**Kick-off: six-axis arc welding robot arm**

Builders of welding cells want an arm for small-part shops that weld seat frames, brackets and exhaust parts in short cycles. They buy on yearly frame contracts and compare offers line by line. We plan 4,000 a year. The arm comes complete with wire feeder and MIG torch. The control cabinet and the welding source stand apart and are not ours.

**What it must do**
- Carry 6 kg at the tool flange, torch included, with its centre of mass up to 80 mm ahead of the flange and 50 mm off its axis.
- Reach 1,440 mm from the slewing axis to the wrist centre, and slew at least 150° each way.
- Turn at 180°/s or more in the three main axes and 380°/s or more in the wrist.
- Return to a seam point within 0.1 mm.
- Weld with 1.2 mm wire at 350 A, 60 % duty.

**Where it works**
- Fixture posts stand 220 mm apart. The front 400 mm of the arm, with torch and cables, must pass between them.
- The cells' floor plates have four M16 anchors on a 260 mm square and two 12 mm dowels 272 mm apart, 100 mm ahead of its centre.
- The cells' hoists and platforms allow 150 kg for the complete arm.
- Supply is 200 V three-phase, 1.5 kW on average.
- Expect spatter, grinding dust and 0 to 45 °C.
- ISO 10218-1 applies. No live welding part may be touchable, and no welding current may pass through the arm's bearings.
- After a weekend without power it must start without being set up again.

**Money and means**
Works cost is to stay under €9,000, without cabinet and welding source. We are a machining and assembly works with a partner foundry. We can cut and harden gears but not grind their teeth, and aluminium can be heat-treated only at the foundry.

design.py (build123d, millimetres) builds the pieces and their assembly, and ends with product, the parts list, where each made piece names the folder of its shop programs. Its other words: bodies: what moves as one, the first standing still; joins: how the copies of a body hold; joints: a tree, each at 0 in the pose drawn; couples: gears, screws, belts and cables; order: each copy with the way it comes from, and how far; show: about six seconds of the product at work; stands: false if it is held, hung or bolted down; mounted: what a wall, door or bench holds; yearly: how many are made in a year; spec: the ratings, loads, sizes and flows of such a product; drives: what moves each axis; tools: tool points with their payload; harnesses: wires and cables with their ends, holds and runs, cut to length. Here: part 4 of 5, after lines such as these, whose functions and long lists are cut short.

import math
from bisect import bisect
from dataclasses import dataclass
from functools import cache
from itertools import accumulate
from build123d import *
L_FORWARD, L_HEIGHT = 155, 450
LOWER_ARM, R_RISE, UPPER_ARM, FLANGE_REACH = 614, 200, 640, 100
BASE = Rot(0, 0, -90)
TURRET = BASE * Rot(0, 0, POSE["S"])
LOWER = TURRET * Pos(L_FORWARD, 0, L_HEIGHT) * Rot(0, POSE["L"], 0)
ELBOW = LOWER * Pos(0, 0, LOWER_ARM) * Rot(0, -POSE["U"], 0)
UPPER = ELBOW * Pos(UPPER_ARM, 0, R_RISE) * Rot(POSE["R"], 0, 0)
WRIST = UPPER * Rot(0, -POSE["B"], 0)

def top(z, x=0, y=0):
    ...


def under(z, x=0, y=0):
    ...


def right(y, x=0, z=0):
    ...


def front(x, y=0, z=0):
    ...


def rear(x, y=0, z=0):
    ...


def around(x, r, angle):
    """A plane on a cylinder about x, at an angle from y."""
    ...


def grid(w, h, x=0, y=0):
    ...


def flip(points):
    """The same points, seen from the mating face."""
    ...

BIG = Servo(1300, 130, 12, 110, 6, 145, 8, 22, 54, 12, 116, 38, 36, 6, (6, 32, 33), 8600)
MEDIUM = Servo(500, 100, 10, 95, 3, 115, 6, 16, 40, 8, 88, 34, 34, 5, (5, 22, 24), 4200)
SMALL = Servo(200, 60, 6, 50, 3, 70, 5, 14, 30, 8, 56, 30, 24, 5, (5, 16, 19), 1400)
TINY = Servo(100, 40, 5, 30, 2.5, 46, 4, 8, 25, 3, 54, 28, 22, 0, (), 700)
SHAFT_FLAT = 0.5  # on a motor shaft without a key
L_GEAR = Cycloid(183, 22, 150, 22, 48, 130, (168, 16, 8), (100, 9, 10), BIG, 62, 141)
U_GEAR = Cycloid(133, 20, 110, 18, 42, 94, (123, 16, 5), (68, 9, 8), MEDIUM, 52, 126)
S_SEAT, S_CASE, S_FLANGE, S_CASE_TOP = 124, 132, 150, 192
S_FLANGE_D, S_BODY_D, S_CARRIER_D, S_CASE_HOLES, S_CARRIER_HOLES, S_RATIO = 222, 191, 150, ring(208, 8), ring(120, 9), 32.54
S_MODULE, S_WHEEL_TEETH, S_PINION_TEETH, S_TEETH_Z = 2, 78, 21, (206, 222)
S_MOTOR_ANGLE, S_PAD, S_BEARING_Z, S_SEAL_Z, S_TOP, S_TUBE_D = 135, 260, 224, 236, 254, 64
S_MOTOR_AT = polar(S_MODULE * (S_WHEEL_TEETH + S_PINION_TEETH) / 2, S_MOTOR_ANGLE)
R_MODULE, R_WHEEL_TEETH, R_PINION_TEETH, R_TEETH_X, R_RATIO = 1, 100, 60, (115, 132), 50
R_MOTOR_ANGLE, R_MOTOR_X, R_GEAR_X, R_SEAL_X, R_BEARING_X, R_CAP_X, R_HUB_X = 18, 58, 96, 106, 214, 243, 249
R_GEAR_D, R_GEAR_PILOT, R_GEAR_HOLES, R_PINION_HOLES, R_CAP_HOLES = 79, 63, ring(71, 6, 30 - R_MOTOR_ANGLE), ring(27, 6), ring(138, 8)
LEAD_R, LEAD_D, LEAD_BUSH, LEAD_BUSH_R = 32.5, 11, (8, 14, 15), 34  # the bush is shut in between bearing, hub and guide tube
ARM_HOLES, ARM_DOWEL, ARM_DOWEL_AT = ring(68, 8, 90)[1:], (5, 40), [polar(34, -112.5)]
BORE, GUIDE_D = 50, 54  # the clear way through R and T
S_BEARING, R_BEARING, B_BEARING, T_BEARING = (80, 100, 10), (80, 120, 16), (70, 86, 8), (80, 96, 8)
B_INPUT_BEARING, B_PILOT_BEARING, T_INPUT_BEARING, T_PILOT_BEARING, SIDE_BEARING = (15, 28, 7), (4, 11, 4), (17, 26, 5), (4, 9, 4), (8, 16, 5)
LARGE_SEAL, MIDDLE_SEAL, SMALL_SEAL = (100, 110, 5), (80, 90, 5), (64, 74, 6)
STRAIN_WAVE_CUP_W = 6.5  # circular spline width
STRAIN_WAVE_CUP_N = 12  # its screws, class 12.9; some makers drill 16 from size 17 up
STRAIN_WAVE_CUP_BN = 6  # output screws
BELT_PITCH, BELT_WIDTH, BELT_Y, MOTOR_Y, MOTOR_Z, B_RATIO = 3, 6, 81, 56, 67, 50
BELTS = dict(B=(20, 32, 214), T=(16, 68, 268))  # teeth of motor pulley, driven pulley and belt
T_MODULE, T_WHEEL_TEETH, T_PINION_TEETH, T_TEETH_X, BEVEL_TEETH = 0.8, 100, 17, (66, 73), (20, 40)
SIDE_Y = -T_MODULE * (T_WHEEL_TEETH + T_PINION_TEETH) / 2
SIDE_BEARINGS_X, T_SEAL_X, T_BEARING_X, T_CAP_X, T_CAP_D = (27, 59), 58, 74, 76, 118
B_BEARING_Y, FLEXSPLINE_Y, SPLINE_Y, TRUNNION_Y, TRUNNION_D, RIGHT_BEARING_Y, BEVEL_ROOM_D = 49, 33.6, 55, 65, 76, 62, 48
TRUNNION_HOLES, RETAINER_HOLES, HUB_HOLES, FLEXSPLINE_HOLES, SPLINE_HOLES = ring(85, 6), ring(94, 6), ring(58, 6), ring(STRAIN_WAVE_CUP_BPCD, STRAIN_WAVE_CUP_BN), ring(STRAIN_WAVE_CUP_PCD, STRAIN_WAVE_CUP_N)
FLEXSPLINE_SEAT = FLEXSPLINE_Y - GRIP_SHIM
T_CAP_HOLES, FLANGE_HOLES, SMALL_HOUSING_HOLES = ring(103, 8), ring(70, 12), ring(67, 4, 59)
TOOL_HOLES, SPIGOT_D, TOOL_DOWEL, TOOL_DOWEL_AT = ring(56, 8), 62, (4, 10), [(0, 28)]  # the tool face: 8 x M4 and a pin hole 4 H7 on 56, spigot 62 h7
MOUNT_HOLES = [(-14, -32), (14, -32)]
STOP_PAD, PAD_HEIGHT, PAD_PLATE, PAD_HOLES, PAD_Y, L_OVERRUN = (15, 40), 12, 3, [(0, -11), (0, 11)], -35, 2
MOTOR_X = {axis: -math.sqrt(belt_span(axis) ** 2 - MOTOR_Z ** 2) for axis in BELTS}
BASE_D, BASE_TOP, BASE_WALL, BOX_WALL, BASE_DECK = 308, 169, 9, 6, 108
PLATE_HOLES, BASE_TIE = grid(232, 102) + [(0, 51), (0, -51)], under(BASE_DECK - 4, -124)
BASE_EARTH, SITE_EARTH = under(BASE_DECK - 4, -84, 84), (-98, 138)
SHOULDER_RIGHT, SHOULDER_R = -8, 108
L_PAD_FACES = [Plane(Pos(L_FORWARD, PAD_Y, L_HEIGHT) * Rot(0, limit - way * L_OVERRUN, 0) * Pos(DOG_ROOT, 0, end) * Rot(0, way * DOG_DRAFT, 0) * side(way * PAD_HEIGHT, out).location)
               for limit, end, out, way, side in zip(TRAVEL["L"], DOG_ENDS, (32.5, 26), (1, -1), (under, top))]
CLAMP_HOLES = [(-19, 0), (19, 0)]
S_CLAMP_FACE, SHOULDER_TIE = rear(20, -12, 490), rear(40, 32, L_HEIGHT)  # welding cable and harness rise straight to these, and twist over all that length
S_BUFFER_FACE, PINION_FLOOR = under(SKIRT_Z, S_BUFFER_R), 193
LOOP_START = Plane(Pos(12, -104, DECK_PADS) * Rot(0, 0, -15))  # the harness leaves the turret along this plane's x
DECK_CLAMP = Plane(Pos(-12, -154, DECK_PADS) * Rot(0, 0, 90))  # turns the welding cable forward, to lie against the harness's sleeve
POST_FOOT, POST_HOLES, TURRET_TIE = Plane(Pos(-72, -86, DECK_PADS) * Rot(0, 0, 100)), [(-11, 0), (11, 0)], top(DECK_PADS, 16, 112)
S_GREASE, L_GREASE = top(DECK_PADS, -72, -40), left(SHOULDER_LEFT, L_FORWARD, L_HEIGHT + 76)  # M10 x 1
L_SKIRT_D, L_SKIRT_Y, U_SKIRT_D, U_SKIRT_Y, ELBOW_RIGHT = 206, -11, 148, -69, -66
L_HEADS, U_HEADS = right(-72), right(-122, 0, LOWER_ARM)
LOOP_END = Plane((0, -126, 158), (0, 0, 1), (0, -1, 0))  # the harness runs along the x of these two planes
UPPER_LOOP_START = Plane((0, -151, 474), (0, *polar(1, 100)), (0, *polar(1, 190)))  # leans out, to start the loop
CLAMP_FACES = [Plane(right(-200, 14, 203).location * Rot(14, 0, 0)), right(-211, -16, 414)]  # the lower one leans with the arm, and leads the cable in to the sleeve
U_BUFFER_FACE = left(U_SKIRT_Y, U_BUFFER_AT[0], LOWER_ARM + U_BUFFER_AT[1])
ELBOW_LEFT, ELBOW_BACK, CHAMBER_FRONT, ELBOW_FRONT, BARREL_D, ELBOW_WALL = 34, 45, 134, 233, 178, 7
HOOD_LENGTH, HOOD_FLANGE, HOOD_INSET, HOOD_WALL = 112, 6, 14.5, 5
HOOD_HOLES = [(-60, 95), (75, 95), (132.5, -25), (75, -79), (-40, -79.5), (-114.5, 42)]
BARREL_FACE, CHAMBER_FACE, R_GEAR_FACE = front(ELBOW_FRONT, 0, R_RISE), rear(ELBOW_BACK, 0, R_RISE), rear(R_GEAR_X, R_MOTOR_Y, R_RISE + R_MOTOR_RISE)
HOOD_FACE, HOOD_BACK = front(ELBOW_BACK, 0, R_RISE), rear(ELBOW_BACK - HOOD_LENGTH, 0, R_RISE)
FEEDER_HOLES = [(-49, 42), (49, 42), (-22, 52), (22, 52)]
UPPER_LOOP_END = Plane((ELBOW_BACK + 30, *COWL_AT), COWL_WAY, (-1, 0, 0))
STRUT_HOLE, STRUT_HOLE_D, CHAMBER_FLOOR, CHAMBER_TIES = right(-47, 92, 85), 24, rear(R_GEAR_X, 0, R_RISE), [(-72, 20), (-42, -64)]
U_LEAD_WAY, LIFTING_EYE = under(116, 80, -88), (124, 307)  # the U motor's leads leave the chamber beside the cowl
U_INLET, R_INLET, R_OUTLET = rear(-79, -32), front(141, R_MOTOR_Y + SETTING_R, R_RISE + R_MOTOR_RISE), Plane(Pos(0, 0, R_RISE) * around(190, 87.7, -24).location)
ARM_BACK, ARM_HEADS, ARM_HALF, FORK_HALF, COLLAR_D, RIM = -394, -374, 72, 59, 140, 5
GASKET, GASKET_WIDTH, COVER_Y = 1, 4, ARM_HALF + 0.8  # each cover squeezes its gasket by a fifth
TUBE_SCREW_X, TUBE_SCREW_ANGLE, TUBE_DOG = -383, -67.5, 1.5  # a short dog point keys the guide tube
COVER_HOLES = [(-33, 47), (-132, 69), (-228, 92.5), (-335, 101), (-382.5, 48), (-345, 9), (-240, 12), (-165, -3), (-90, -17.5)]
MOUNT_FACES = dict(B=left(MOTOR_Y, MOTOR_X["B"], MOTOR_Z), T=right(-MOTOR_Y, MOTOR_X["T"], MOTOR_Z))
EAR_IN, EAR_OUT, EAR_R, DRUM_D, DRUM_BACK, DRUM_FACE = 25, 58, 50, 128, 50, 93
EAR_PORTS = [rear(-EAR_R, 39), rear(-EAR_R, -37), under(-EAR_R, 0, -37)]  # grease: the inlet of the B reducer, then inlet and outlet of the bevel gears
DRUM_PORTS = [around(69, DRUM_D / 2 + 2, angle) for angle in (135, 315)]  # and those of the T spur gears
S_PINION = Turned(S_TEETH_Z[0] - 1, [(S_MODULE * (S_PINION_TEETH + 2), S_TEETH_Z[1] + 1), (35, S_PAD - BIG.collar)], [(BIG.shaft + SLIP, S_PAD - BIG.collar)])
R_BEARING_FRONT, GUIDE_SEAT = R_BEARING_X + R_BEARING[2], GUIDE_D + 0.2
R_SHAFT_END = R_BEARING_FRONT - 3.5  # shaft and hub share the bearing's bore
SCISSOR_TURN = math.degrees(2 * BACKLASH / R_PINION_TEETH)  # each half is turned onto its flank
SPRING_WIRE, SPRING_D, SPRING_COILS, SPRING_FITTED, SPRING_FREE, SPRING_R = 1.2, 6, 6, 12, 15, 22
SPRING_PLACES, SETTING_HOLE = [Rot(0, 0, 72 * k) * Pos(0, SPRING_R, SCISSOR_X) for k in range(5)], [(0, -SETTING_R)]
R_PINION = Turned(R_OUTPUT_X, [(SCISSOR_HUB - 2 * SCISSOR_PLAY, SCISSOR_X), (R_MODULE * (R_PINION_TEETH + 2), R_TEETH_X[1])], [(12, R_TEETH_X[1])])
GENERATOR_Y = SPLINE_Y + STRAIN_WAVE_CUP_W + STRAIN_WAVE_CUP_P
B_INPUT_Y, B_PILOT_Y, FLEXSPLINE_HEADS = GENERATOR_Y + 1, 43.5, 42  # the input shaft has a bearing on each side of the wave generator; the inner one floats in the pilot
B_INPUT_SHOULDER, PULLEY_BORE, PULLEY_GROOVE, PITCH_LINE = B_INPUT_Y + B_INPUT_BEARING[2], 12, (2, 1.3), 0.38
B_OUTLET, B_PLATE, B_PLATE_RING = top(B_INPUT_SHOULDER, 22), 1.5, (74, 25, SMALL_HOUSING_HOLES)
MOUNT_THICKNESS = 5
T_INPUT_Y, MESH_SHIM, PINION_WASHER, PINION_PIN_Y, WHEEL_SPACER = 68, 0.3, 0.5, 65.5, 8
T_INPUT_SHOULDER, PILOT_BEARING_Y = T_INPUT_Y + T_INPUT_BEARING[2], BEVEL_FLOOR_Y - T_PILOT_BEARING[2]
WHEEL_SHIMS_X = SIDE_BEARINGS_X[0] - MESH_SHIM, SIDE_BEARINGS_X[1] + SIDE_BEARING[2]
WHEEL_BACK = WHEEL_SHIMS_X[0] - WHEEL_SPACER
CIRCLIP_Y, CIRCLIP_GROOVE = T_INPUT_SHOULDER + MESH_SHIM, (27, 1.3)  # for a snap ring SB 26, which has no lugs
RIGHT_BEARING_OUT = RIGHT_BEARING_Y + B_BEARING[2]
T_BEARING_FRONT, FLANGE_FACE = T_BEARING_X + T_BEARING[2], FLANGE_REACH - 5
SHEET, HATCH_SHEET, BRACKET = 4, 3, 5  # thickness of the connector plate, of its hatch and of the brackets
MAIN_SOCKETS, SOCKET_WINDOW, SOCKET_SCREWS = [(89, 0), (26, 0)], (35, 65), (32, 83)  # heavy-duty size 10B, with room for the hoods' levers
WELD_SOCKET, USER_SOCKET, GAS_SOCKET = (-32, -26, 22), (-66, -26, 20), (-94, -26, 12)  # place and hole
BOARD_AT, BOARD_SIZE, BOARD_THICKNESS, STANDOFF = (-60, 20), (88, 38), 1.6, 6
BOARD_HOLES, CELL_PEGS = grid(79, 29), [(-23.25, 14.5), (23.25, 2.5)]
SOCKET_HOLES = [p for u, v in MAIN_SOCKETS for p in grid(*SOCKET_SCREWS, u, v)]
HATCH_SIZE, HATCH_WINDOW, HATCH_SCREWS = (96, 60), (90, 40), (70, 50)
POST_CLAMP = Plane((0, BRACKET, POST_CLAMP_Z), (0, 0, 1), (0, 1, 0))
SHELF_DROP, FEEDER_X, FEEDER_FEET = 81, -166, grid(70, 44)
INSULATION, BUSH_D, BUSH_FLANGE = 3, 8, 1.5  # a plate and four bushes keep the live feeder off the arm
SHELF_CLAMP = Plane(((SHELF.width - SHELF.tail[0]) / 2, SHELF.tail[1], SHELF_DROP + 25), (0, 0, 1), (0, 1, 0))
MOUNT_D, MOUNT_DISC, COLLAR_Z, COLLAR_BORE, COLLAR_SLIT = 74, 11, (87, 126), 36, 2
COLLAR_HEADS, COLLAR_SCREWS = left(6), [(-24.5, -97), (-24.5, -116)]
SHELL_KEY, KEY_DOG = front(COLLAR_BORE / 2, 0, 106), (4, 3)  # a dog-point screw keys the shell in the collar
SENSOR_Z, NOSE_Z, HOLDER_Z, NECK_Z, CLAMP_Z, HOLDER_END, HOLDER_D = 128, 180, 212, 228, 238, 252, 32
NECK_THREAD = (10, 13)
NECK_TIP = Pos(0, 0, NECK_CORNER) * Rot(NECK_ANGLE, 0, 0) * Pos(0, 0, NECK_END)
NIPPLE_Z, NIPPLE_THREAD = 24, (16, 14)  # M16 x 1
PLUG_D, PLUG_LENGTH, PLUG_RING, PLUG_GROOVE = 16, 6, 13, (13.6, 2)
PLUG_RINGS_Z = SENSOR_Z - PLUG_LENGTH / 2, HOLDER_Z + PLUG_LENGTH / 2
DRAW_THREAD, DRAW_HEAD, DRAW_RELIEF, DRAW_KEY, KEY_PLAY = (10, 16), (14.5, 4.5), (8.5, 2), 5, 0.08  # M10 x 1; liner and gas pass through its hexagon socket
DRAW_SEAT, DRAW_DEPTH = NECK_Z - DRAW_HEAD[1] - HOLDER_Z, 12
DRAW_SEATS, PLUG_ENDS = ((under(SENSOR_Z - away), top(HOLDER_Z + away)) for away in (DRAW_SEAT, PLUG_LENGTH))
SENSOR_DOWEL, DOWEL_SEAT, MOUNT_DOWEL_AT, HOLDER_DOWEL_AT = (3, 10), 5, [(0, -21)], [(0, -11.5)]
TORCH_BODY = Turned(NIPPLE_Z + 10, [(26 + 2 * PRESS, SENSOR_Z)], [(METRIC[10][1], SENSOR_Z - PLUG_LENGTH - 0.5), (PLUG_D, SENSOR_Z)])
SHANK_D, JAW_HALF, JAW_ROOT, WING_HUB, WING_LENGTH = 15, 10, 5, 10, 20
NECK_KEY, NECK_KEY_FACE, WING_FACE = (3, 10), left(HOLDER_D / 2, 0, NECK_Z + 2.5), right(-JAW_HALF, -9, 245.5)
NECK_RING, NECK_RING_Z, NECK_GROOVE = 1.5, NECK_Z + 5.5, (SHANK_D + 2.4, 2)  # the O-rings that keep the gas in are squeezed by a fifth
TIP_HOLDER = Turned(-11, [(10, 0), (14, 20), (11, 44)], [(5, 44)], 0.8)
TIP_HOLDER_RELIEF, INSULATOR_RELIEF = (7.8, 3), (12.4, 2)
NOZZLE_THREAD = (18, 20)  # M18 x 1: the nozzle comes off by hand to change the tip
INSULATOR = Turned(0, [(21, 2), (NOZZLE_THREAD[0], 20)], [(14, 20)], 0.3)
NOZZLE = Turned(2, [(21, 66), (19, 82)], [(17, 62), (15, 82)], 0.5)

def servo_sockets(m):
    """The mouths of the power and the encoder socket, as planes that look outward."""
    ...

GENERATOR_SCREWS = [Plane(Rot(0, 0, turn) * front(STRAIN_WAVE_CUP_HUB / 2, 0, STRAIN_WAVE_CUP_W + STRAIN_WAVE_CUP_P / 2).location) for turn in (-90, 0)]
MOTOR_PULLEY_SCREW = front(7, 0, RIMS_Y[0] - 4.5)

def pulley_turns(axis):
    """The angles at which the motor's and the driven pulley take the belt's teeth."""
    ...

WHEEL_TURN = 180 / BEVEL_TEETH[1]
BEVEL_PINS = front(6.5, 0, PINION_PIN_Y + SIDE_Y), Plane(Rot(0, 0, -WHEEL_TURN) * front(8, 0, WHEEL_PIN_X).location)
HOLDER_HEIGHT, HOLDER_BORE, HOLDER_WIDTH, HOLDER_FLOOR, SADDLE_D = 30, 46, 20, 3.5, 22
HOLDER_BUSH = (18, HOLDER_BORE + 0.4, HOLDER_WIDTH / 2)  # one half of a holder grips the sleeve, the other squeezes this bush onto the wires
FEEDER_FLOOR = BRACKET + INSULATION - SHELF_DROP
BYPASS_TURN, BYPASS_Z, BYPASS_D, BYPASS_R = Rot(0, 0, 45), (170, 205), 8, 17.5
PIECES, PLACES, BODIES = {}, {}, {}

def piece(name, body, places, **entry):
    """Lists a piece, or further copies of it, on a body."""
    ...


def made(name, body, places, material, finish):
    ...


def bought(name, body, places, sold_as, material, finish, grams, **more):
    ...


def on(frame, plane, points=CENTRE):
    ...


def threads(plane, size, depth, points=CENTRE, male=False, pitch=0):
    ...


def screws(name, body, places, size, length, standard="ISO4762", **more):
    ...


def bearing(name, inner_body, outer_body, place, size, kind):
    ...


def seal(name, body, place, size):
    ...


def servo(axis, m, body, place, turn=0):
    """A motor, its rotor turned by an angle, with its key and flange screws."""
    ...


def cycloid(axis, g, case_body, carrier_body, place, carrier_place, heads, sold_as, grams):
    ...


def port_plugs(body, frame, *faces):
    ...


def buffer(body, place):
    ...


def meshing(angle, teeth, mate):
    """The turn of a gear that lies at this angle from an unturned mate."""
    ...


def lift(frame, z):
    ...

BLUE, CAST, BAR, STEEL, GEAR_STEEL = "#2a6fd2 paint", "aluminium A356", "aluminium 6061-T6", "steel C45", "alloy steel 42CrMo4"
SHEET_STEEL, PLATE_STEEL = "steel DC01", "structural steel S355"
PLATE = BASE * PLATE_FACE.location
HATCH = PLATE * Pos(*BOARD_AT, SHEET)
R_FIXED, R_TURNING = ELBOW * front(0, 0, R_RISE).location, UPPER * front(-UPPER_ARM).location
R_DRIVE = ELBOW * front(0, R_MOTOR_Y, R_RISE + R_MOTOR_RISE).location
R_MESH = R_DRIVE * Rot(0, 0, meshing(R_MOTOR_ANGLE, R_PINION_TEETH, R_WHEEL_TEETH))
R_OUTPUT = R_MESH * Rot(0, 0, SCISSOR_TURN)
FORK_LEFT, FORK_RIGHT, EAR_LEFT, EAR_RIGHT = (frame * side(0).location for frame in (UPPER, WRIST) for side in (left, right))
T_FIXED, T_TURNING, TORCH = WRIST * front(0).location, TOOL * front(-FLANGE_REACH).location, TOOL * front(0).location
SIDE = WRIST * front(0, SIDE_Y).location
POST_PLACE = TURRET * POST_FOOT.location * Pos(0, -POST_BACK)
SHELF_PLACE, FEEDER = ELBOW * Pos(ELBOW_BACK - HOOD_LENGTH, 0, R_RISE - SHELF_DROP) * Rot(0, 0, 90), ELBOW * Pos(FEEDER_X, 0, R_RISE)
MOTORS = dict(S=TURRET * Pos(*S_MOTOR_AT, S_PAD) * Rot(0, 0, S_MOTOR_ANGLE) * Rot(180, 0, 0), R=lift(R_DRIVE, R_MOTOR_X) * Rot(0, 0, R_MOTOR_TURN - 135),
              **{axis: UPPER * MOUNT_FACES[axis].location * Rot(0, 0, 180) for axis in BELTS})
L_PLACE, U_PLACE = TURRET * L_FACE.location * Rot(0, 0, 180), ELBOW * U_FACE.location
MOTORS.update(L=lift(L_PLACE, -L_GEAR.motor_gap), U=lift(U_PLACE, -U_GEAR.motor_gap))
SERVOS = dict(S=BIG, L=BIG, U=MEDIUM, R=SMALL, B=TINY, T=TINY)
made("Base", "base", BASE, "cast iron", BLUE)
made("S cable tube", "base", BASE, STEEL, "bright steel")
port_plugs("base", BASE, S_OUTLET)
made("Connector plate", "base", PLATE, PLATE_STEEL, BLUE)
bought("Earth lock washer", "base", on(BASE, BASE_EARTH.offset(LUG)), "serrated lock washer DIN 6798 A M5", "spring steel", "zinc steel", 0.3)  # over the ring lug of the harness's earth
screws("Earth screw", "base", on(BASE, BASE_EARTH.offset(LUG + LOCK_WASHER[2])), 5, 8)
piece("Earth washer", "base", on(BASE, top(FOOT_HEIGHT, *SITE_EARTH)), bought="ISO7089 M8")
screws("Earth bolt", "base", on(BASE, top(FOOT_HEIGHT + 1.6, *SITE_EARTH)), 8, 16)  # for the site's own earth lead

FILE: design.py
screws("Plate screw", "base", on(PLATE, top(SHEET), PLATE_HOLES), 5, 12)
bought("Main socket", "base", on(PLATE, top(SHEET), MAIN_SOCKETS), "heavy-duty bulkhead socket size 10B, 42 crimp contacts 10 A 250 V", "aluminium", "grey paint", 180)
screws("Socket screw", "base", on(PLATE, top(SHEET + 4), SOCKET_HOLES), 4, 8)
ROUND_SOCKETS = {"Welding": (WELD_SOCKET, "insulated welding cable panel socket 70-95, 500 A, with a five-way clamp"),
                 "Feeder": (USER_SOCKET, "circular panel socket M23, 8 pins"), "Gas": (GAS_SOCKET, "push-in bulkhead fitting 6 mm")}
for name, ((u, v, d), sold_as) in ROUND_SOCKETS.items():
    bought(f"{name} socket", "base", on(PLATE, top(SHEET, u, v)), sold_as, "brass", "black plastic" if name == "Welding" else "nickel", 4 * d, threads=threads(Plane.XY, d, 14, male=True, pitch=1))
    bought(f"{name} socket nut", "base", on(PLATE, under(0, u, v)), f"panel nut M{d} x 1", "brass", "nickel", d / 3, threads=threads(top(4), d, 4, pitch=1))
made("Battery hatch", "base", HATCH, SHEET_STEEL, BLUE)
screws("Hatch screw", "base", on(HATCH, top(HATCH_SHEET), grid(*HATCH_SCREWS)), 3, 6)
bought("Board spacer", "base", on(HATCH, under(0), BOARD_HOLES), "hexagon standoff M3 x 6, male-female", "brass", "nickel", 1.2,
       threads=threads(Plane.XY, 3, 3, male=True) + threads(top(STANDOFF), 3, 5))
made("Battery board", "base", on(HATCH, under(-STANDOFF)), "FR4", "green")
screws("Board screw", "base", on(HATCH, under(-STANDOFF - BOARD_THICKNESS), BOARD_HOLES), 3, 6)

# S axis
S_REDUCER = "hollow cycloidal reducer size 50C, 32.54 to 1, 490 N m, with centre gear"
S_TURN = S_MOTOR_ANGLE - meshing(S_MOTOR_ANGLE, S_PINION_TEETH, S_WHEEL_TEETH)
S_SPIN = TURRET * Pos(*S_MOTOR_AT) * Rot(0, 0, S_MOTOR_ANGLE - S_TURN)
made("Turret", "turret", TURRET, CAST, BLUE)
bought("S reducer carrier", "base", BASE, S_REDUCER, "steel", "grey steel", 8200, threads=threads(under(S_SEAT), 10, 18, flip(S_CARRIER_HOLES)))
bought("S reducer case", "turret", TURRET, S_REDUCER, "steel", "blackened steel", 4600)
bought("S reducer centre gear", "S gear", TURRET, S_REDUCER, "steel", "bright steel", 2400)
screws("S carrier screw", "base", on(BASE, under(BASE_DECK), flip(S_CARRIER_HOLES)), 10, 30)
screws("S case screw", "turret", on(TURRET, under(S_FLANGE), S_CASE_HOLES), 8, 40)
bearing("S gear bearing", "S gear", "turret", lift(TURRET, S_BEARING_Z), S_BEARING, "thin section bearing")
seal("Small seal", "turret", lift(TURRET, S_SEAL_Z), SMALL_SEAL)
servo("S", BIG, "turret", MOTORS["S"], S_TURN)
made("S pinion", "S rotor", S_SPIN, "case-hardening steel 16MnCr5", "bright steel")
bought("S pinion washer", "S rotor", on(S_SPIN, under(S_PINION.start)), "shaft end washer 6.6 x 30 x 3", "steel", "blackened steel", 16)
screws("S pinion screw", "S rotor", on(S_SPIN, under(S_PINION.start - 3)), 6, 16)
buffer("turret", TURRET * S_BUFFER_FACE.location)

# L and U axes
made("Lower arm", "lower arm", LOWER, CAST, BLUE)
cycloid("L", L_GEAR, "turret", "lower arm", L_PLACE, LOWER * right(SHOULDER_RIGHT).location, L_HEADS, "cycloidal reducer size 60N, 141 to 1, 600 N m", 8900)
bought("Stop pad", "turret", [TURRET * face.location for face in L_PAD_FACES], "urethane buffer pad 40 x 15 x 12, 95 Shore A, bonded on a steel plate", "PU", BLUE, 19)
screws("Pad screw", "turret", [place for face in L_PAD_FACES for place in on(TURRET, face.offset(PAD_PLATE), PAD_HOLES)], 4, 10, "ISO7380")
made("Elbow housing", "elbow", ELBOW, CAST, BLUE)
buffer("lower arm", LOWER * U_BUFFER_FACE.location)
port_plugs("elbow", ELBOW, U_INLET, R_INLET, R_OUTLET)
cycloid("U", U_GEAR, "elbow", "lower arm", U_PLACE, LOWER * right(ELBOW_RIGHT, 0, LOWER_ARM).location, U_HEADS, "cycloidal reducer size 25N, 126 to 1, 245 N m", 3800)
for name, frame, faces in (("turret", TURRET, (S_GREASE, L_GREASE)), ("lower arm", LOWER, (L_HEADS, U_HEADS))):
    bought("Grease plug", name, [frame * face.location for face in faces], "screw plug DIN 908 M10 x 1", "steel", "zinc steel", 7, threads=threads(Plane.XY, 10, 8, male=True, pitch=1))

# R axis
R_REDUCER = "strain wave reducer, gear unit 17, 50 to 1, 16 N m"
made("Upper arm", "upper arm", UPPER, CAST, BLUE)
made("R shaft", "upper arm", R_TURNING, GEAR_STEEL, "bright steel")
made("R hub", "upper arm", R_TURNING, STEEL, "bright steel")
bought("Lead bush", "upper arm", on(R_TURNING, top(R_BEARING_FRONT, 0, LEAD_BUSH_R)), "slit rubber cable bush {} x {} x {}".format(*LEAD_BUSH), "rubber", "black rubber", 2)
piece("Arm dowel", "upper arm", on(R_TURNING, top(R_SHAFT_END - 8), ARM_DOWEL_AT), bought="ISO2338 {}x{}".format(*ARM_DOWEL))
made("Guide tube", "upper arm", R_TURNING, "aluminium 6063-T6", "aluminium")
bought("Tube screw", "upper arm", on(UPPER, around(TUBE_SCREW_X, GUIDE_D / 2, TUBE_SCREW_ANGLE)), "dog-point set screw ISO 4028 M6 x 8 with locking patch", "steel", "blackened steel", 1.2,
       threads=threads(top(8 - TUBE_DOG), 6, 8 - TUBE_DOG, male=True))
bought("Hood seal", "upper arm", on(R_TURNING, under(ELBOW_BACK - HOOD_LENGTH)), "V-ring seal VA-55, NBR", "rubber NBR", "black rubber", 4)
made("R seal cap", "elbow", R_FIXED, BAR, BLUE)
bearing("R bearing", "upper arm", "elbow", lift(R_FIXED, R_BEARING_X), R_BEARING, "crossed roller bearing")
seal("Large seal", "elbow", lift(R_FIXED, R_CAP_X - 6), LARGE_SEAL)
seal("Middle seal", "elbow", on(R_FIXED, under(R_SEAL_X + MIDDLE_SEAL[2])), MIDDLE_SEAL)
screws("R cap screw", "elbow", on(R_FIXED, top(R_CAP_X - 5.5), R_CAP_HOLES), 5, 14, finish=BLUE)
screws("Upper arm screw", "upper arm", on(UPPER, front(ARM_HEADS), ARM_HOLES), 5, 50, finish=BLUE)
bought("R reducer case", "elbow", R_DRIVE, R_REDUCER, "steel", "grey steel", 400)
bought("R reducer output", "R gear", R_OUTPUT, R_REDUCER, "steel", "bright steel", 200, threads=threads(top(R_PINION.start), 5, 11, R_PINION_HOLES))
bought("R wave generator", "R rotor", MOTORS["R"], R_REDUCER, "steel", "bright steel", 80)
screws("R input screw", "R rotor", on(MOTORS["R"], top(SMALL.shaft_length + 3)), 5, 12)
made("R pinion", "R gear", R_OUTPUT, GEAR_STEEL, "bright steel")
made("R scissor gear", "R gear", R_MESH * Rot(0, 0, -SCISSOR_TURN), GEAR_STEEL, "bright steel")
made("Scissor spring", "R gear", [R_MESH * place * front(-SPRING_FITTED / 2).location for place in SPRING_PLACES], "spring steel", "bright steel")
screws("R pinion screw", "R gear", on(R_OUTPUT, top(R_TEETH_X[1] - 8), R_PINION_HOLES), 5, 20)
made("R motor adapter", "elbow", R_DRIVE, BAR, "aluminium")
screws("R reducer screw", "elbow", on(R_DRIVE, under(R_MOTOR_X + 6), R_GEAR_HOLES), 4, 40)
servo("R", SMALL, "elbow", MOTORS["R"])
made("Elbow hood", "elbow", ELBOW, CAST, BLUE)
screws("Hood screw", "elbow", on(ELBOW, CHAMBER_FACE.offset(HOOD_FLANGE), flip(HOOD_HOLES)), 5, 14)

# belts
for axis, fork, way in (("B", FORK_LEFT, -1), ("T", FORK_RIGHT, 1)):
    slant = math.degrees(math.atan2(way * MOTOR_Z, MOTOR_X[axis]))
    motor_turn, driven_turn = (slant + turn for turn in pulley_turns(axis))
    pulley, mount = fork * Pos(MOTOR_X[axis], way * MOTOR_Z) * Rot(0, 0, motor_turn), UPPER * MOUNT_FACES[axis].location * Rot(0, 0, 90 - 90 * way)
    servo(axis, TINY, "upper arm", MOTORS[axis], motor_turn - 180)
    made("Motor mount", "upper arm", mount, PLATE_STEEL, "zinc steel")
    screws(f"{axis} mount screw", "upper arm", on(mount, top(MOUNT_THICKNESS), MOUNT_HOLES), 4, 12)
    bought(f"{axis} motor pulley", f"{axis} rotor", pulley, f"timing pulley HTD 3M, {BELTS[axis][0]} teeth, 6 mm belt, bore 8", "aluminium", "aluminium", 8, threads=threads(MOTOR_PULLEY_SCREW, 3, 3))
    screws("Set screw", f"{axis} rotor", on(pulley, MOTOR_PULLEY_SCREW.offset(1 - SHAFT_FLAT)), 3, 4, "ISO4026")
    bought(f"{axis} belt", "upper arm", fork * Rot(0, 0, slant), f"timing belt round-tooth 3 mm, 6 wide, endless, {BELT_PITCH * BELTS[axis][2]} long, {BELTS[axis][2]} teeth", "rubber", "black rubber", 10, flexible=True)
    made(f"{axis} pulley", f"{axis} input", fork * Rot(0, 0, driven_turn), BAR, "aluminium")
made("Cover gasket", "upper arm", [lift(FORK_RIGHT, ARM_HALF), lift(FORK_RIGHT, -ARM_HALF - GASKET)], "rubber NBR", "black rubber")
made("Right cover", "upper arm", lift(FORK_RIGHT, COVER_Y), "aluminium A380", BLUE)
made("Left cover", "upper arm", lift(FORK_LEFT, COVER_Y), "aluminium A380", BLUE)
screws("Right cover screw", "upper arm", on(FORK_RIGHT, top(COVER_Y + 3), COVER_HOLES), 4, 10, finish="zinc steel")
screws("Left cover screw", "upper arm", on(FORK_LEFT, top(COVER_Y + 3), flip(COVER_HOLES)), 4, 10, finish="zinc steel")

# B axis
B_REDUCER = "strain wave reducer, cup component set 17, 50 to 1, 16 N m"
made("Wrist body", "wrist", WRIST, CAST, BLUE)
made("B trunnion", "upper arm", FORK_LEFT, STEEL, "bright steel")
screws("Trunnion screw", "upper arm", on(FORK_LEFT, top(TRUNNION_Y + 4), TRUNNION_HOLES), 4, 10)
bearing("B bearing", "upper arm", "wrist", lift(FORK_LEFT, B_BEARING_Y), B_BEARING, "sealed four-point thin section bearing")
bearing("B bearing", "wrist", "upper arm", lift(FORK_RIGHT, RIGHT_BEARING_Y), B_BEARING, "sealed four-point thin section bearing")
bought("B circular spline", "upper arm", lift(FORK_LEFT, SPLINE_Y) * Rot(0, 0, 180 / STRAIN_WAVE_CUP_N), B_REDUCER, "cast iron", "grey steel", 75)
made("Flexspline pilot", "wrist", EAR_LEFT, STEEL, "bright steel")
bought("Grip shim", "wrist", lift(EAR_LEFT, FLEXSPLINE_SEAT), "diamond-coated friction shim for a size 17 flexspline", "steel", "nickel", 0.7)
bought("B flexspline", "wrist", lift(EAR_LEFT, SPLINE_Y) * Rot(0, 0, 180 / STRAIN_WAVE_CUP_BN), B_REDUCER, "alloy steel", "bright steel", 30)
bought("B wave generator", "B input", lift(FORK_LEFT, SPLINE_Y), B_REDUCER, "bearing steel", "bright steel", 45, threads=[t for face in GENERATOR_SCREWS for t in threads(face, 3, 5.4)])
screws("Set screw", "B input", [lift(FORK_LEFT, SPLINE_Y) * face.offset(-1.4).location for face in GENERATOR_SCREWS], 3, 4, "ISO4026")
screws("Spline screw", "upper arm", on(FORK_LEFT, top(SPLINE_Y + STRAIN_WAVE_CUP_W), SPLINE_HOLES), 3, 12)
bearing("B pilot bearing", "B input", "wrist", lift(EAR_LEFT, B_PILOT_Y), B_PILOT_BEARING, "ball bearing 694-2RS")
screws("Flexspline screw", "wrist", on(EAR_LEFT, top(FLEXSPLINE_HEADS), FLEXSPLINE_HOLES), 3, 16)
made("B input housing", "upper arm", FORK_LEFT, BAR, "aluminium")
made("B bearing plate", "upper arm", lift(FORK_LEFT, B_INPUT_SHOULDER), SHEET_STEEL, "zinc steel")
screws("B housing screw", "upper arm", on(FORK_LEFT, top(B_INPUT_SHOULDER + B_PLATE), SMALL_HOUSING_HOLES), 3, 12)
screws("Wrist grease plug", "upper arm", on(FORK_LEFT, B_OUTLET), 6, 6, "ISO4026")
screws("Wrist grease plug", "wrist", [WRIST * face.location for face in EAR_PORTS + DRUM_PORTS], 6, 6, "ISO4026")
bearing("B input bearing", "B input", "upper arm", lift(FORK_LEFT, B_INPUT_Y), B_INPUT_BEARING, "ball bearing 6902-2RS")
made("B input shaft", "B input", FORK_LEFT, STEEL, "bright steel")
bought("B input shim", "B input", lift(FORK_LEFT, GENERATOR_Y), "shim ring 8 x 18 x 1", "steel", "bright steel", 1.6)
piece("B input washer", "B input", on(FORK_LEFT, under(SPLINE_Y)), bought="ISO7089 M6")
piece("B input nut", "B input", on(FORK_LEFT, under(SPLINE_Y - 1.6)), bought="ISO4032 M6")
made("Pivot hub", "wrist", EAR_RIGHT, "aluminium 7075-T6", "aluminium")
screws("Pivot hub screw", "wrist", on(EAR_RIGHT, top(RIGHT_BEARING_OUT - 4.5), HUB_HOLES), 4, 16)
made("Bearing retainer", "upper arm", lift(FORK_RIGHT, RIGHT_BEARING_OUT), SHEET_STEEL, "zinc steel")
screws("Retainer screw", "upper arm", on(FORK_RIGHT, top(ARM_HALF), RETAINER_HOLES), 3, 8, "ISO7380")

# T axis
BEVEL_PINION, BEVEL_WHEEL = lift(EAR_RIGHT, -SIDE_Y), SIDE * Rot(0, 0, 180 + WHEEL_TURN)
made("T input shaft", "T input", EAR_RIGHT, STEEL, "bright steel")
bearing("T input bearing", "T input", "wrist", lift(EAR_RIGHT, T_INPUT_Y), T_INPUT_BEARING, "ball bearing 6803-2RS")
bought("Circlip", "wrist", lift(EAR_RIGHT, CIRCLIP_Y), "bore circlip, snap ring SB 26 x 1.2 without lugs", "spring steel", "blackened steel", 1.6, flexible=True)
bought("Mesh shim", "wrist", [lift(EAR_RIGHT, y) for y in (T_INPUT_Y - MESH_SHIM, T_INPUT_SHOULDER)], f"shim ring 22 x 26 x {MESH_SHIM}, a pack of 0.05 foils", "steel", "bright steel", 0.4)
bought("Wheel shim", "T side", [lift(SIDE, x) for x in WHEEL_SHIMS_X], f"shim ring 8 x 11 x {MESH_SHIM}, a pack of 0.05 foils", "steel", "bright steel", 0.1)
bought("Pinion washer", "T input", lift(EAR_RIGHT, T_INPUT_Y - PINION_WASHER), f"precision washer 8 x 19 x {PINION_WASHER}", "steel", "bright steel", 1)
bought("Wheel spacer", "T side", lift(SIDE, WHEEL_BACK), f"precision spacer sleeve 8 x 12 x {WHEEL_SPACER}", "steel", "bright steel", 3.9)
bought("Bevel pinion", "T input", BEVEL_PINION, "straight bevel gear module 0.8, 20 teeth, bore 8, hardened, hub cross-drilled", "steel", "blackened steel", 7)
bought("Bevel wheel", "T side", BEVEL_WHEEL, "straight bevel gear module 0.8, 40 teeth, bore 8, hardened, hub cross-drilled", "steel", "blackened steel", 25)
bought("Pinion pin", "T input", on(BEVEL_PINION, BEVEL_PINS[0].offset(-0.5)), "slotted spring pin ISO 8752 2 x 12, heavy duty, 2.82 kN", "spring steel", "blackened steel", 0.2, flexible=True)
bought("Wheel pin", "T side", on(BEVEL_WHEEL, BEVEL_PINS[1]), "slotted spring pin ISO 8752 2 x 16, heavy duty, 2.82 kN", "spring steel", "blackened steel", 0.2, flexible=True)
bearing("Small bearing", "T side", "wrist", [lift(SIDE, x) for x in SIDE_BEARINGS_X], SIDE_BEARING, "ball bearing 688-2RS")
bearing("T pilot bearing", "T input", "wrist", lift(EAR_RIGHT, PILOT_BEARING_Y), T_PILOT_BEARING, "ball bearing 684-2RS")
made("Bearing sleeve", "wrist", SIDE, BAR, "aluminium")
made("T pinion shaft", "T side", SIDE * Rot(0, 0, 180), GEAR_STEEL, "bright steel")
made("Tool flange", "tool", T_TURNING, STEEL, "bright steel")
made("T gear", "tool", T_TURNING, GEAR_STEEL, "bright steel")
made("T spacer", "tool", lift(T_TURNING, T_TEETH_X[1]), "spring steel", "bright steel")
screws("Flange screw", "tool", on(T_TURNING, top(FLANGE_FACE - 8), FLANGE_HOLES), 3, 20)
bearing("T bearing", "tool", "wrist", lift(T_FIXED, T_BEARING_X), T_BEARING, "crossed roller bearing")
made("T bearing cap", "wrist", T_FIXED, BAR, "black paint")
screws("T cap screw", "wrist", on(T_FIXED, top(DRUM_FACE - 11), T_CAP_HOLES), 3, 12)
seal("Small seal", "wrist", on(T_FIXED, under(T_SEAL_X + SMALL_SEAL[2])), SMALL_SEAL)
seal("Large seal", "wrist", lift(T_FIXED, DRUM_FACE - 5), LARGE_SEAL)

# cable holders
HOLDERS = [("turret", TURRET * LOOP_START.location), ("lower arm", LOWER * LOOP_END.location), ("lower arm", LOWER * UPPER_LOOP_START.location), ("elbow", ELBOW * UPPER_LOOP_END.location)]
SLEEVE_SIDES = 1, -1, 1, -1  # the side of each holder on which the sleeve leaves it
SADDLES = [("turret", POST_PLACE * POST_CLAMP.location), *(("lower arm", LOWER * face.location) for face in CLAMP_FACES),
           ("turret", TURRET * S_CLAMP_FACE.location), ("elbow", SHELF_PLACE * SHELF_CLAMP.location)]
TIE_POSTS = [("base", BASE * BASE_TIE.location), ("turret", TURRET * TURRET_TIE.location), *(("elbow", place) for place in on(ELBOW, CHAMBER_FLOOR, CHAMBER_TIES)),
             ("turret", TURRET * SHOULDER_TIE.location)]
for (name, place), side in zip(HOLDERS, SLEEVE_SIDES):
    bought("Conduit holder", name, place, "conduit support clamp, size 40", "PA6", "black plastic", 22)
    screws("Holder screw", name, lift(place, HOLDER_FLOOR), 6, 10, "ISO7380")
    bought("Holder bush", name, on(place, (rear if side > 0 else front)(0, 0, HOLDER_HEIGHT)), f"slit rubber strain relief insert for a size 40 clamp, bore {HOLDER_BUSH[0]}", "rubber NBR", "black rubber", 18)
for name, place in SADDLES:
    bought("Saddle clamp", name, place, f"two-hole saddle clamp {SADDLE_D} mm", "steel", "zinc steel", 14)
    screws("Saddle screw", name, on(place, top(1.5), CLAMP_HOLES), 5, 8)
bought("Deck clamp", "turret", on(TURRET, DECK_CLAMP), f"two-hole saddle clamp {SADDLE_D} mm, black", "steel", "black paint", 14)
screws("Deck clamp screw", "turret", on(TURRET, DECK_CLAMP.offset(1.5), CLAMP_HOLES), 5, 8)
for name, place in TIE_POSTS:
    bought("Tie post", name, place, "hexagon standoff M5 x 50, male-female", "steel", "zinc steel", 20, threads=threads(Plane.XY, 5, 7, male=True))
bought("Grommet", "elbow", on(ELBOW, STRUT_HOLE), "rubber grommet 18 x 24 for a 7 mm wall", "rubber", "black rubber", 3)
made("Cable post", "turret", POST_PLACE, PLATE_STEEL, "#e8b923 paint")
screws("Post screw", "turret", on(TURRET, POST_FOOT.offset(BRACKET), POST_HOLES), 6, 12)

# feeder and torch
SENSOR, TIP = "torch shock sensor with 24 V break contact and insulated centre feed 350 A", TORCH * NECK_TIP
made("Feeder bracket", "elbow", SHELF_PLACE, PLATE_STEEL, "black paint")
screws("Bracket screw", "elbow", on(ELBOW, HOOD_BACK.offset(BRACKET), FEEDER_HOLES), 6, 16)
bought("Wire feeder", "elbow", FEEDER, "four-roll wire feeder 24 V 90 W, for 0.8 to 1.6 mm wire", "aluminium", "black plastic", 3400, threads=threads(under(FEEDER_FLOOR), 6, 11, FEEDER_FEET))
made("Feeder insulator", "elbow", lift(FEEDER, FEEDER_FLOOR - INSULATION), "acetal (POM)", "black plastic")
bought("Feeder bush", "elbow", on(FEEDER, under(-SHELF_DROP), FEEDER_FEET), "insulating shoulder bush for M6", "PA6-GF30", "black plastic", 0.6)
piece("Feeder washer", "elbow", on(FEEDER, under(-SHELF_DROP - BUSH_FLANGE), FEEDER_FEET), bought="ISO7089 M6")
screws("Feeder screw", "elbow", on(FEEDER, under(-SHELF_DROP - BUSH_FLANGE - 1.6), FEEDER_FEET), 6, 20)
made("Feeder cap", "elbow", on(FEEDER, under(-SHELF_DROP - BUSH_FLANGE), FEEDER_FEET), "acetal (POM)", "black plastic")
piece("Tool dowel", "tool", on(TORCH, top(-TOOL_DOWEL[1] / 2), TOOL_DOWEL_AT), bought="ISO2338 {}x{}".format(*TOOL_DOWEL))
made("Torch mount", "tool", TORCH, CAST, "aluminium")
screws("Torch mount screw", "tool", on(TORCH, top(MOUNT_DISC), TOOL_HOLES), 4, 18)
screws("Collar screw", "tool", on(TORCH, COLLAR_HEADS, COLLAR_SCREWS), 4, 16)
made("Torch shell", "tool", TORCH, "phenolic laminate", "black plastic")
bought("Shell key screw", "tool", on(TORCH, SHELL_KEY), "dog-point set screw ISO 4028 M6 x 10", "steel", "blackened steel", 1.5, threads=threads(top(7), 6, 7, male=True))
bought("Cable boot", "tool", TORCH, "insulating boot for the end of a 350 A torch cable", "rubber CR", "black rubber", 9)
made("Torch body", "tool", TORCH, "brass C360", "brass")
bought("Cable nipple", "tool", TORCH, "power nipple M16 x 1 for a coaxial torch cable, 350 A", "brass", "brass", 35, threads=threads(under(TORCH_BODY.start), *NIPPLE_THREAD, male=True, pitch=1))
bought("Shock sensor", "tool", TORCH, SENSOR, "aluminium", "#3c3f4c paint", 330)
bought("Sensor nose", "tool", TORCH, SENSOR, "steel", "grey steel", 140)
bought("Sensor conductor", "tool", TORCH, SENSOR, "copper", "copper", 150, threads=[t for face in PLUG_ENDS for t in threads(face, DRAW_THREAD[0], DRAW_DEPTH, pitch=1)])
bought("Sensor insulator", "tool", TORCH, SENSOR, "PPS-GF40", "#d8d4c8 plastic", 25)
bought("Bypass hose", "tool", TORCH * BYPASS_TURN, SENSOR, "PU", "#d9c6b0 plastic", 4)

piece("Sensor O-ring", "tool", [lift(TORCH, z) for z in PLUG_RINGS_Z], bought=f"ORING {PLUG_RING}x{NECK_RING}")
piece("Sensor dowel", "tool", on(TORCH, top(COLLAR_Z[1] - DOWEL_SEAT), MOUNT_DOWEL_AT) + on(TORCH, under(HOLDER_Z + DOWEL_SEAT), flip(HOLDER_DOWEL_AT)), bought="ISO2338 {}x{}".format(*SENSOR_DOWEL))
made("Neck holder", "tool", TORCH, "brass C360", "brass")
piece("Neck key pin", "tool", on(TORCH, NECK_KEY_FACE.offset(-NECK_KEY[1] - 0.1)), bought="ISO2338 {}x{}".format(*NECK_KEY))
made("Holder cover", "tool", TORCH, "phenolic laminate", "black plastic")
piece("Neck O-ring", "tool", lift(TORCH, NECK_RING_Z + NECK_GROOVE[1] / 2), bought=f"ORING {SHANK_D}x{NECK_RING}")
bought("Wing screw", "tool", on(TORCH, WING_FACE), f"clamping wing screw M5 x {WING_LENGTH} with insulating grip", "steel", "black plastic", 8, threads=threads(Plane.XY, 5, WING_LENGTH, male=True))
made("Torch neck", "tool", TORCH, "copper", "copper")
bought("Neck jacket", "tool", TORCH, "silicone-glass insulating sleeve 16 x 1, 250 C", "silicone", "black rubber", 7)
made("Tip holder", "tool", TIP, "brass C360", "brass")
bought("Nozzle insulator", "tool", TIP, "screw-on nozzle insulator for a 350 A torch, glass-bonded mica, 500 C", "ceramic", "#d8d4c8 plastic", 6,
       threads=threads(under(NOZZLE.start), NOZZLE_THREAD[0], 18, male=True, pitch=1) + threads(under(0), *INSULATOR.inside[0], pitch=1))
made("Gas nozzle", "tool", TIP, "copper", "nickel")
bought("Contact tip", "tool", lift(TIP, TIP_HOLDER.outside[-1][1]), "contact tip M6 for 1.2 mm wire", "copper", "copper", 14, threads=threads(Plane.XY, 6, 7, male=True))
bought("Liner", "tool", TORCH, "coiled steel wire liner 4 x 1.8", "spring steel", "bright steel", 25, flexible=True)
made("Draw screw", "tool", [TORCH * face.location for face in DRAW_SEATS], GEAR_STEEL, "blackened steel")
PIECES["Draw screw"]["threads"] = threads(top(-DRAW_RELIEF[1]), DRAW_THREAD[0], DRAW_THREAD[1] - DRAW_RELIEF[1], male=True, pitch=1)
PIECES["Torch neck"]["threads"] = threads(Plane(NECK_TIP), *NECK_THREAD)
PIECES["Tip holder"]["threads"] = threads(top(-TIP_HOLDER_RELIEF[1]), 10, 8, male=True) + threads(top(20), 14, 18, male=True, pitch=1)
PIECES["Gas nozzle"]["threads"] = threads(under(NOZZLE.start), *NOZZLE_THREAD, pitch=1)


# ---------------------------------------------------------------- order of assembly
def each(*names):
    """Copies by name: all of a piece, one copy, or a group."""
    return [copy for name in names for copy in ([f"{name}-{k + 1}" for k in range(len(PLACES[name]))] if name in PLACES else [name])]


def point(frame, *p):
    return [round(v, 3) for v in (frame * Pos(*p)).position]


def toward(frame, *way):
    return [round(v, 6) for v in (frame * Pos(*way)).position - frame.position]


def place_of(copy):
    name, _, number = copy.rpartition("-")
    return PLACES[name][int(number) - 1]


def put(*names, side=1, travel=120, frame=None):
    """A step that comes along the z of the first copy, or of a frame, from above (side 1) or below (-1)."""
    copies = each(*names)
    return {"put": copies, "from": toward(place_of(copies[0]) if frame is None else frame, 0, 0, side), "travel": travel}


def first(*names):
    return {"put": each(*names)}


def group(name, steps, frame, side=1, travel=200):
    return [{"group": name, "steps": steps}, put("@" + name, side=side, travel=travel, frame=frame)]


def rings(name, k=1):
    return f"{name} inner ring-{k}", f"{name} outer ring-{k}"


def motor(axis):
    parts = first(*(f"{axis} motor {part}" for part in ("stator", "rotor", "brake", "encoder")))
    return [parts, put(f"{axis} motor key", frame=place_of(f"{axis} motor key-1") * Rot(0, 90, 0), travel=80)] if SERVOS[axis].key else [parts]


def main_drive(axis):
    return [put(f"{axis} reducer case", f"{axis} reducer carrier"), put(f"{axis} case screw"),
            *group(f"{axis} motor", [*motor(axis), put(f"{axis} reducer input gear"), put(f"{axis} input screw")], MOTORS[axis], -1), put(f"{axis} motor screw", travel=220)]


def belt_drive(axis, k):
    return [*group(f"{axis} motor", [*motor(axis), put(f"Motor mount-{k}"), put(f"{axis} motor screw"), put(f"{axis} motor pulley"), put(f"Set screw-{k}")], MOTORS[axis]),
            put(f"{axis} mount screw")]


ORDER = [
    first("Base"), put("S cable tube", travel=200), put("Tie post-1"), put("Earth lock washer"), put("Earth screw"), put("Earth washer"), put("Earth bolt"), put("Port plug-1"),
    *group("turret", [first("Turret"), put("Small seal-1", side=-1),
                      *group("S reducer", [first("S reducer centre gear", "S reducer case", "S reducer carrier"), put(*rings("S gear bearing"))], TURRET, -1),
                      put("S case screw"), put("Stop buffer-1")], BASE),
    put("S carrier screw", travel=160),
    *group("S motor", [*motor("S"), put("S pinion", side=-1), put("S pinion washer"), put("S pinion screw")], BASE), put("S motor screw", travel=220),
    put("Grease plug-1"), put("Grease plug-2"), *(step for k in (1, 2) for step in (put(f"Stop pad-{k}", travel=40), put(f"Pad screw-{2 * k - 1}", f"Pad screw-{2 * k}", travel=40))),
    put("Tie post-2"), put("Tie post-5", travel=15), put("Cable post"), put("Post screw", travel=160),
    *main_drive("L"), put("Lower arm", frame=L_PLACE), put("L carrier washer"), put("L carrier screw"), put("Grease plug-3"), put("Stop buffer-2"),
    *group("elbow", [
        first("Elbow housing"), *main_drive("U"), put("Middle seal"), put("R shaft", travel=160), put(*rings("R bearing")), put("Arm dowel"), put("R hub"),
        {"put": each("Lead bush"), "path": [toward(R_TURNING, 0, -20, 0), toward(R_TURNING, 0, 0, 60)]},
        put("R seal cap"), put("R cap screw"), put("Large seal-1"),
        *group("R reducer", [first("R pinion"), put("Scissor spring", frame=R_DRIVE, side=-1), put("R scissor gear", side=-1),
                             put("R reducer case", "R reducer output", side=-1), put("R pinion screw")], R_DRIVE, -1),
        put("R motor adapter", side=-1), put("R reducer screw"),
        *group("R motor", [*motor("R"), put("R wave generator"), put("R input screw")], R_DRIVE, -1), put("R motor screw", travel=160), put("Tie post-3", "Tie post-4"), put("Grommet"),
        *(put(f"Port plug-{k}") for k in (2, 3, 4))], U_PLACE, -1),
    put("U carrier washer"), put("U carrier screw"), put("Grease plug-4"),
    put("Upper arm", frame=R_TURNING), put("Upper arm screw", travel=460),
    *group("wrist", [
        first("Wrist body"), put(*rings("Small bearing", 1)), put("Bearing sleeve"), put(*rings("Small bearing", 2)),
        put("Small seal-2", side=-1), put(*rings("B bearing", 1)), *(put(plug) for plug in each("Wrist grease plug")[1:])], T_FIXED),
    put("B trunnion"), put("Trunnion screw"), put("Grip shim"), put("B flexspline", "B circular spline"),
    put("Flexspline pilot"), put("Flexspline screw"), put("Spline screw"),
    *({"put": each(name), "path": [toward(SIDE, 0, 0, -6), toward(EAR_RIGHT, 0, 0, 80)]} for name in ("Wheel shim-1", "Wheel spacer")),
    put("Bevel wheel", frame=EAR_RIGHT), put("Wheel shim-2"), put("T pinion shaft"), put("Wheel pin"),
    put("T gear"), put("T spacer"), put(*rings("T bearing")), put("T bearing cap"), put("T cap screw"), put("Large seal-2"), put("Tool flange"), put("Flange screw"),
    *group("B input", [first("B input housing"), put("Wrist grease plug-1"), put(*rings("B input bearing")), put("B bearing plate"), put("B input shaft"), put("B pulley"),
                       put("B input shim", side=-1), put("B wave generator", side=-1),
                       put("Set screw-3"), put("Set screw-4"), put("B input washer"), put("B input nut"), put(*rings("B pilot bearing"), side=-1)], FORK_LEFT), put("B housing screw"),
    put("Pivot hub"), put("Pivot hub screw"), put(*rings("B bearing", 2)), put("Bearing retainer"), put("Retainer screw"), put("Mesh shim-1"),
    *group("T input", [first("T input shaft"), put(*rings("T input bearing"), side=-1), put("Pinion washer", side=-1), put("Bevel pinion", side=-1), put("Pinion pin"),
                       put(*rings("T pilot bearing"), side=-1)], EAR_RIGHT),
    put("Mesh shim-2"), put("Circlip"), put("T pulley"),
    *belt_drive("B", 1), *belt_drive("T", 2),
    *(step for k in range(1, len(HOLDERS) + 1) for step in (put(f"Conduit holder-{k}"), put(f"Holder screw-{k}"), put(f"Holder bush-{k}", side=-1, travel=24))),
    *group("connector plate", [
        first("Connector plate"), put("Main socket"), put("Socket screw"), *(put(f"{name} socket{nut}") for name in ROUND_SOCKETS for nut in ("", " nut"))], PLATE),
    put("Plate screw"), *group("battery hatch", [first("Battery hatch"), put("Board spacer"), put("Battery board"), put("Board screw")], PLATE), put("Hatch screw"),
    put("Guide tube", side=-1, travel=360), put("Tube screw"), put("Elbow hood", frame=R_FIXED, side=-1, travel=160), put("Hood screw", travel=160), put("Hood seal"),
    *({"put": each(f"{axis} belt"), "in_place": "wound"} for axis in BELTS),  # an endless belt is slipped over its pulleys with the motor slid forward
    put("Cover gasket-1"), put("Right cover"), put("Right cover screw"), put("Cover gasket-2", side=-1), put("Left cover"), put("Left cover screw"),
    put("Feeder bracket", frame=R_FIXED, side=-1), put("Bracket screw", travel=180), put("Feeder insulator"), put("Wire feeder"),
    put("Feeder bush", travel=40), put("Feeder washer", travel=40), put("Feeder screw", travel=40), put("Feeder cap", travel=40),
    *(step for k in range(1, len(SADDLES) + 1) for step in (put(f"Saddle clamp-{k}", travel=40), put(f"Saddle screw-{2 * k - 1}", f"Saddle screw-{2 * k}", travel=40))),
    put("Deck clamp", travel=40), put("Deck clamp screw", travel=40),
    put("Tool dowel"), put("Torch mount"), put("Torch mount screw", travel=50), put("Sensor dowel-1"),
    *group("torch body", [first("Torch body"), put("Torch shell", side=-1)], TORCH, -1, 320), put("Shell key screw"), put("Collar screw"),
    *group("sensor", [first("Shock sensor", "Sensor nose", "Sensor conductor", "Sensor insulator", "Bypass hose"), put("Sensor O-ring-1", side=-1), put("Sensor O-ring-2")], TORCH),
    put("Draw screw-1", travel=320), put("Cable nipple", side=-1, travel=320), put("Cable boot", side=-1, travel=320),
    *group("neck holder", [first("Neck holder"), put("Sensor dowel-2")], TORCH), put("Draw screw-2"), put("Neck key pin"), put("Neck O-ring"), put("Holder cover"),
    put("Torch neck"), {"put": each("Neck jacket"), "in_place": "threaded"}, put("Wing screw"),
    put("Tip holder"), {"put": each("Liner"), "in_place": "threaded"}, put("Contact tip"), put("Nozzle insulator"), put("Gas nozzle")]

# ---------------------------------------------------------------- wiring; the controller and the welding source stand apart
# Supply rails, all from the cabinets through the base's sockets:
#   200 V three-phase from one servo amplifier an axis, socket 2: S and L 7 A at their reducers' rated torque, U 4.4 A, R 1.6 A, B and T 0.9 A; the stop circuit cuts them there
#   24 V from one brake output an axis, socket 2: 0.4 A each
#   5 V and serial data to each encoder, socket 1: 0.1 A each; 3.6 V from the battery board, on a twisted pair, keeps their turn counts
#   frame ground, socket 1: the 5 V pair and the data pair are each screened, and each screen's drain has a way of its own from the encoder's case to the cabinet's earth
#   24 V 4 A to the feeder motor, its tacho, its gas valve and the shock sensor's break contact, through the feeder socket
#   welding current, 350 A at 60 % duty, which heats as 270 A without end, from the welding socket by way of the feeder to the contact tip: 54 A in each of five 180 C leads
#   protective earth, socket 2: a core to each motor and a lead of its own to the base; fuses and breakers are in the cabinets
# S twists only what lies along its axis, by 170 degrees each way. The harness therefore rises 345 mm along it before it is tied, and is made of loose cores
# and thin pairs for 500 degrees a metre; the welding cable rises 385 mm, and is made of thin leads for 450 degrees a metre.
# The harness keeps to the left and the welding cable to the right from their sockets up, so that the two lie side by side at mid travel and wind equally either way
# The torch cable is a wear part, of the kind that is sold for hollow wrists and takes the twist of R and T together
MOTOR_WIRES = dict(S=(1.5, 7), L=(1.5, 7), U=(0.75, 4.4), R=(0.25, 1.6), B=(0.25, 0.9), T=(0.25, 0.9))  # mm2, amps
DRAIN, SCREENED_PAIR = ("SCREEN", "green", 0.14, 0), "2x0.14 screened twisted pair torsion robot cable with drain wire"
PAIR_D = dict(base=4, inline=2.2)  # in a PUR sheath up to the elbow, in a thin FEP one beyond
MOTOR_PLUGS = {BIG: ("M23 6", "M12 8"), MEDIUM: ("M17 6", "M12 8"), SMALL: ("Nano-Fit 2x3", "JST GH 8"), TINY: ("Nano-Fit 2x3", "JST GH 8")}


def end(copy, by, frame, **more):
    return {"on": f"{copy}-1", "by": by, "at": point(frame, 0, 0, 0), "out": toward(frame, 0, 0, 1), "row": toward(frame, 0, 1, 0), **more}


def hold(frame, at, along, **how):
    return {"at": point(frame, *at), "along": toward(frame, *Vector(along).normalized()), **how}


def led(frame, *points):
    return [point(frame, *p) for p in points]


def covered(cover, *via):
    return {"via": list(via), "cover": cover}


def motor_ends(axes):
    return {f"{axis} {what}": end(f"{axis} motor {part}", plug, MOTORS[axis] * mouth.location, fitted_in_place=True, keyed="lead length and label")
            for axis in axes for what, part, plug, mouth in zip(("motor", "encoder"), ("stator", "encoder"), MOTOR_PLUGS[SERVOS[axis]], servo_sockets(SERVOS[axis]))}


def terminals(axis, where):
    """The fourteen ends and pins of an axis: at the base, at the wrist's inline plugs, or at its motor."""
    k, row = list(SERVOS).index(axis), lambda name, count, before: [(name, str(count * before + pin + 1)) for pin in range(count)]
    return {"base": row("power", 6, k) + row("battery", 2, k) + row("signal", 6, k), "inline": row("wrist power", 6, k % 2) + row("wrist signal", 8, k % 2),
            "motor": row(f"{axis} motor", 6, 0) + row(f"{axis} encoder", 8, 0)}[where]


def conductors(*stretches):
    """Wires and cables for stretches of (axis, from, to)."""
    wires, cables = [], []
    for axis, source, target in stretches:
        size, amps = MOTOR_WIRES[axis]
        cores = list(zip([(f"{axis}_U", "red", size, amps), (f"{axis}_V", "white", size, amps), (f"{axis}_W", "blue", size, amps), ("PE", "green-yellow", size, 0),
                          (f"{axis}_BRAKE", "yellow", 0.25, 0.4), ("BRAKE_0V", "black", 0.25, 0.4), ("VBAT", "orange", 0.14, 0.01), ("GND", "grey", 0.14, 0.01),
                          ("+5V", "red", 0.14, 0.1), ("0V", "black", 0.14, 0.1), DRAIN, (f"{axis}_DATA+", "blue", 0.14, 0.02), (f"{axis}_DATA-", "white", 0.14, 0.02), DRAIN],
                         terminals(axis, source), terminals(axis, target)))
        pairs = [("2x0.14 twisted pair torsion robot cable", cores[6:8]), (SCREENED_PAIR, cores[8:11]), (SCREENED_PAIR, cores[11:])]
        cables += [{"kind": kind, "d": PAIR_D[source], "from": part[0][1][0], "to": part[0][2][0], "cores": [[net, a[1], b[1], f"{colour} {mm2} mm2", load] for (net, colour, mm2, load), a, b in part]}
                   for kind, part in pairs]
        wires += [[net, ".".join(a), ".".join(b), f"{mm2} mm2 PTFE 600 V {colour}", load] for (net, colour, mm2, load), a, b in cores[:6]]
    return {"wires": wires, "cables": cables}


def inline_plugs(way, other):
    """The plug pairs in the elbow's chamber at which the upper arm parts from the rest."""
    return {name: {"by": plug, "mates": f"{other}.{name}", "body": "elbow", "at": point(ELBOW, x, -84, 222), "out": toward(ELBOW, 0, 0, way), "row": toward(ELBOW, 1, 0, 0), "fitted_in_place": True}
            for name, plug, x in (("wrist power", "Micro-Fit 2x6", 52), ("wrist signal", "Nano-Fit 2x8", 25))}


ARM_HARNESS = {
    "name": "Arm", "after": "Plate screw-1",
    "ends": {**{name: end("Connector plate", "heavy-duty 42", PLATE * under(SHEET - 12, *MAIN_SOCKETS[k]).location * Rot(0, 0, 90), drawn=f"Main socket-{k + 1}", amps=10, keyed="coding pins")
                for k, name in enumerate(("signal", "power"))},
             "battery": {"board": "Battery board-1", "ref": "J1"},
             "earth": end("Base", "ring M5", BASE * BASE_EARTH.location * Rot(0, 0, 180) * Rot(90, 0, 0)), **motor_ends("SLUR"), **inline_plugs(-1, "Wrist")},
    "holds": {"base": hold(BASE, (-124, 15, 60), (1, 0, 0), tie="Tie post-1"),
              "shoulder": hold(TURRET, (-6, 16, L_HEIGHT), (0, 0, 1), tie="Tie post-5"),
              "deck": hold(TURRET, (26, 112, 290), (0, 1, -0.2), tie="Tie post-2"),
              **{f"{name} {k}": hold(place, (side * x, 0, HOLDER_HEIGHT), (1, 0, 0), by=f"{grip}-{k}") for k, ((_, place), side) in enumerate(zip(HOLDERS, SLEEVE_SIDES), 1)
                 for name, x, grip in (("holder", HOLDER_WIDTH / 4, "Conduit holder"), ("bush", -HOLDER_WIDTH / 4, "Holder bush"))},
              "chamber": hold(ELBOW, (56, -72, 172), (0, 1, 0), tie="Tie post-3"),
              "U way": hold(ELBOW * U_LEAD_WAY.location, (0, 0, -17.5), (0, 0, 1), by="Elbow housing-1"),
              "strut": hold(ELBOW * STRUT_HOLE.location, (0, 0, -ELBOW_WALL / 2), (0, 0, -1), by="Grommet-1"),
              "R fork": hold(ELBOW, (-4, 35, 170), (0, 1, 0.6))},
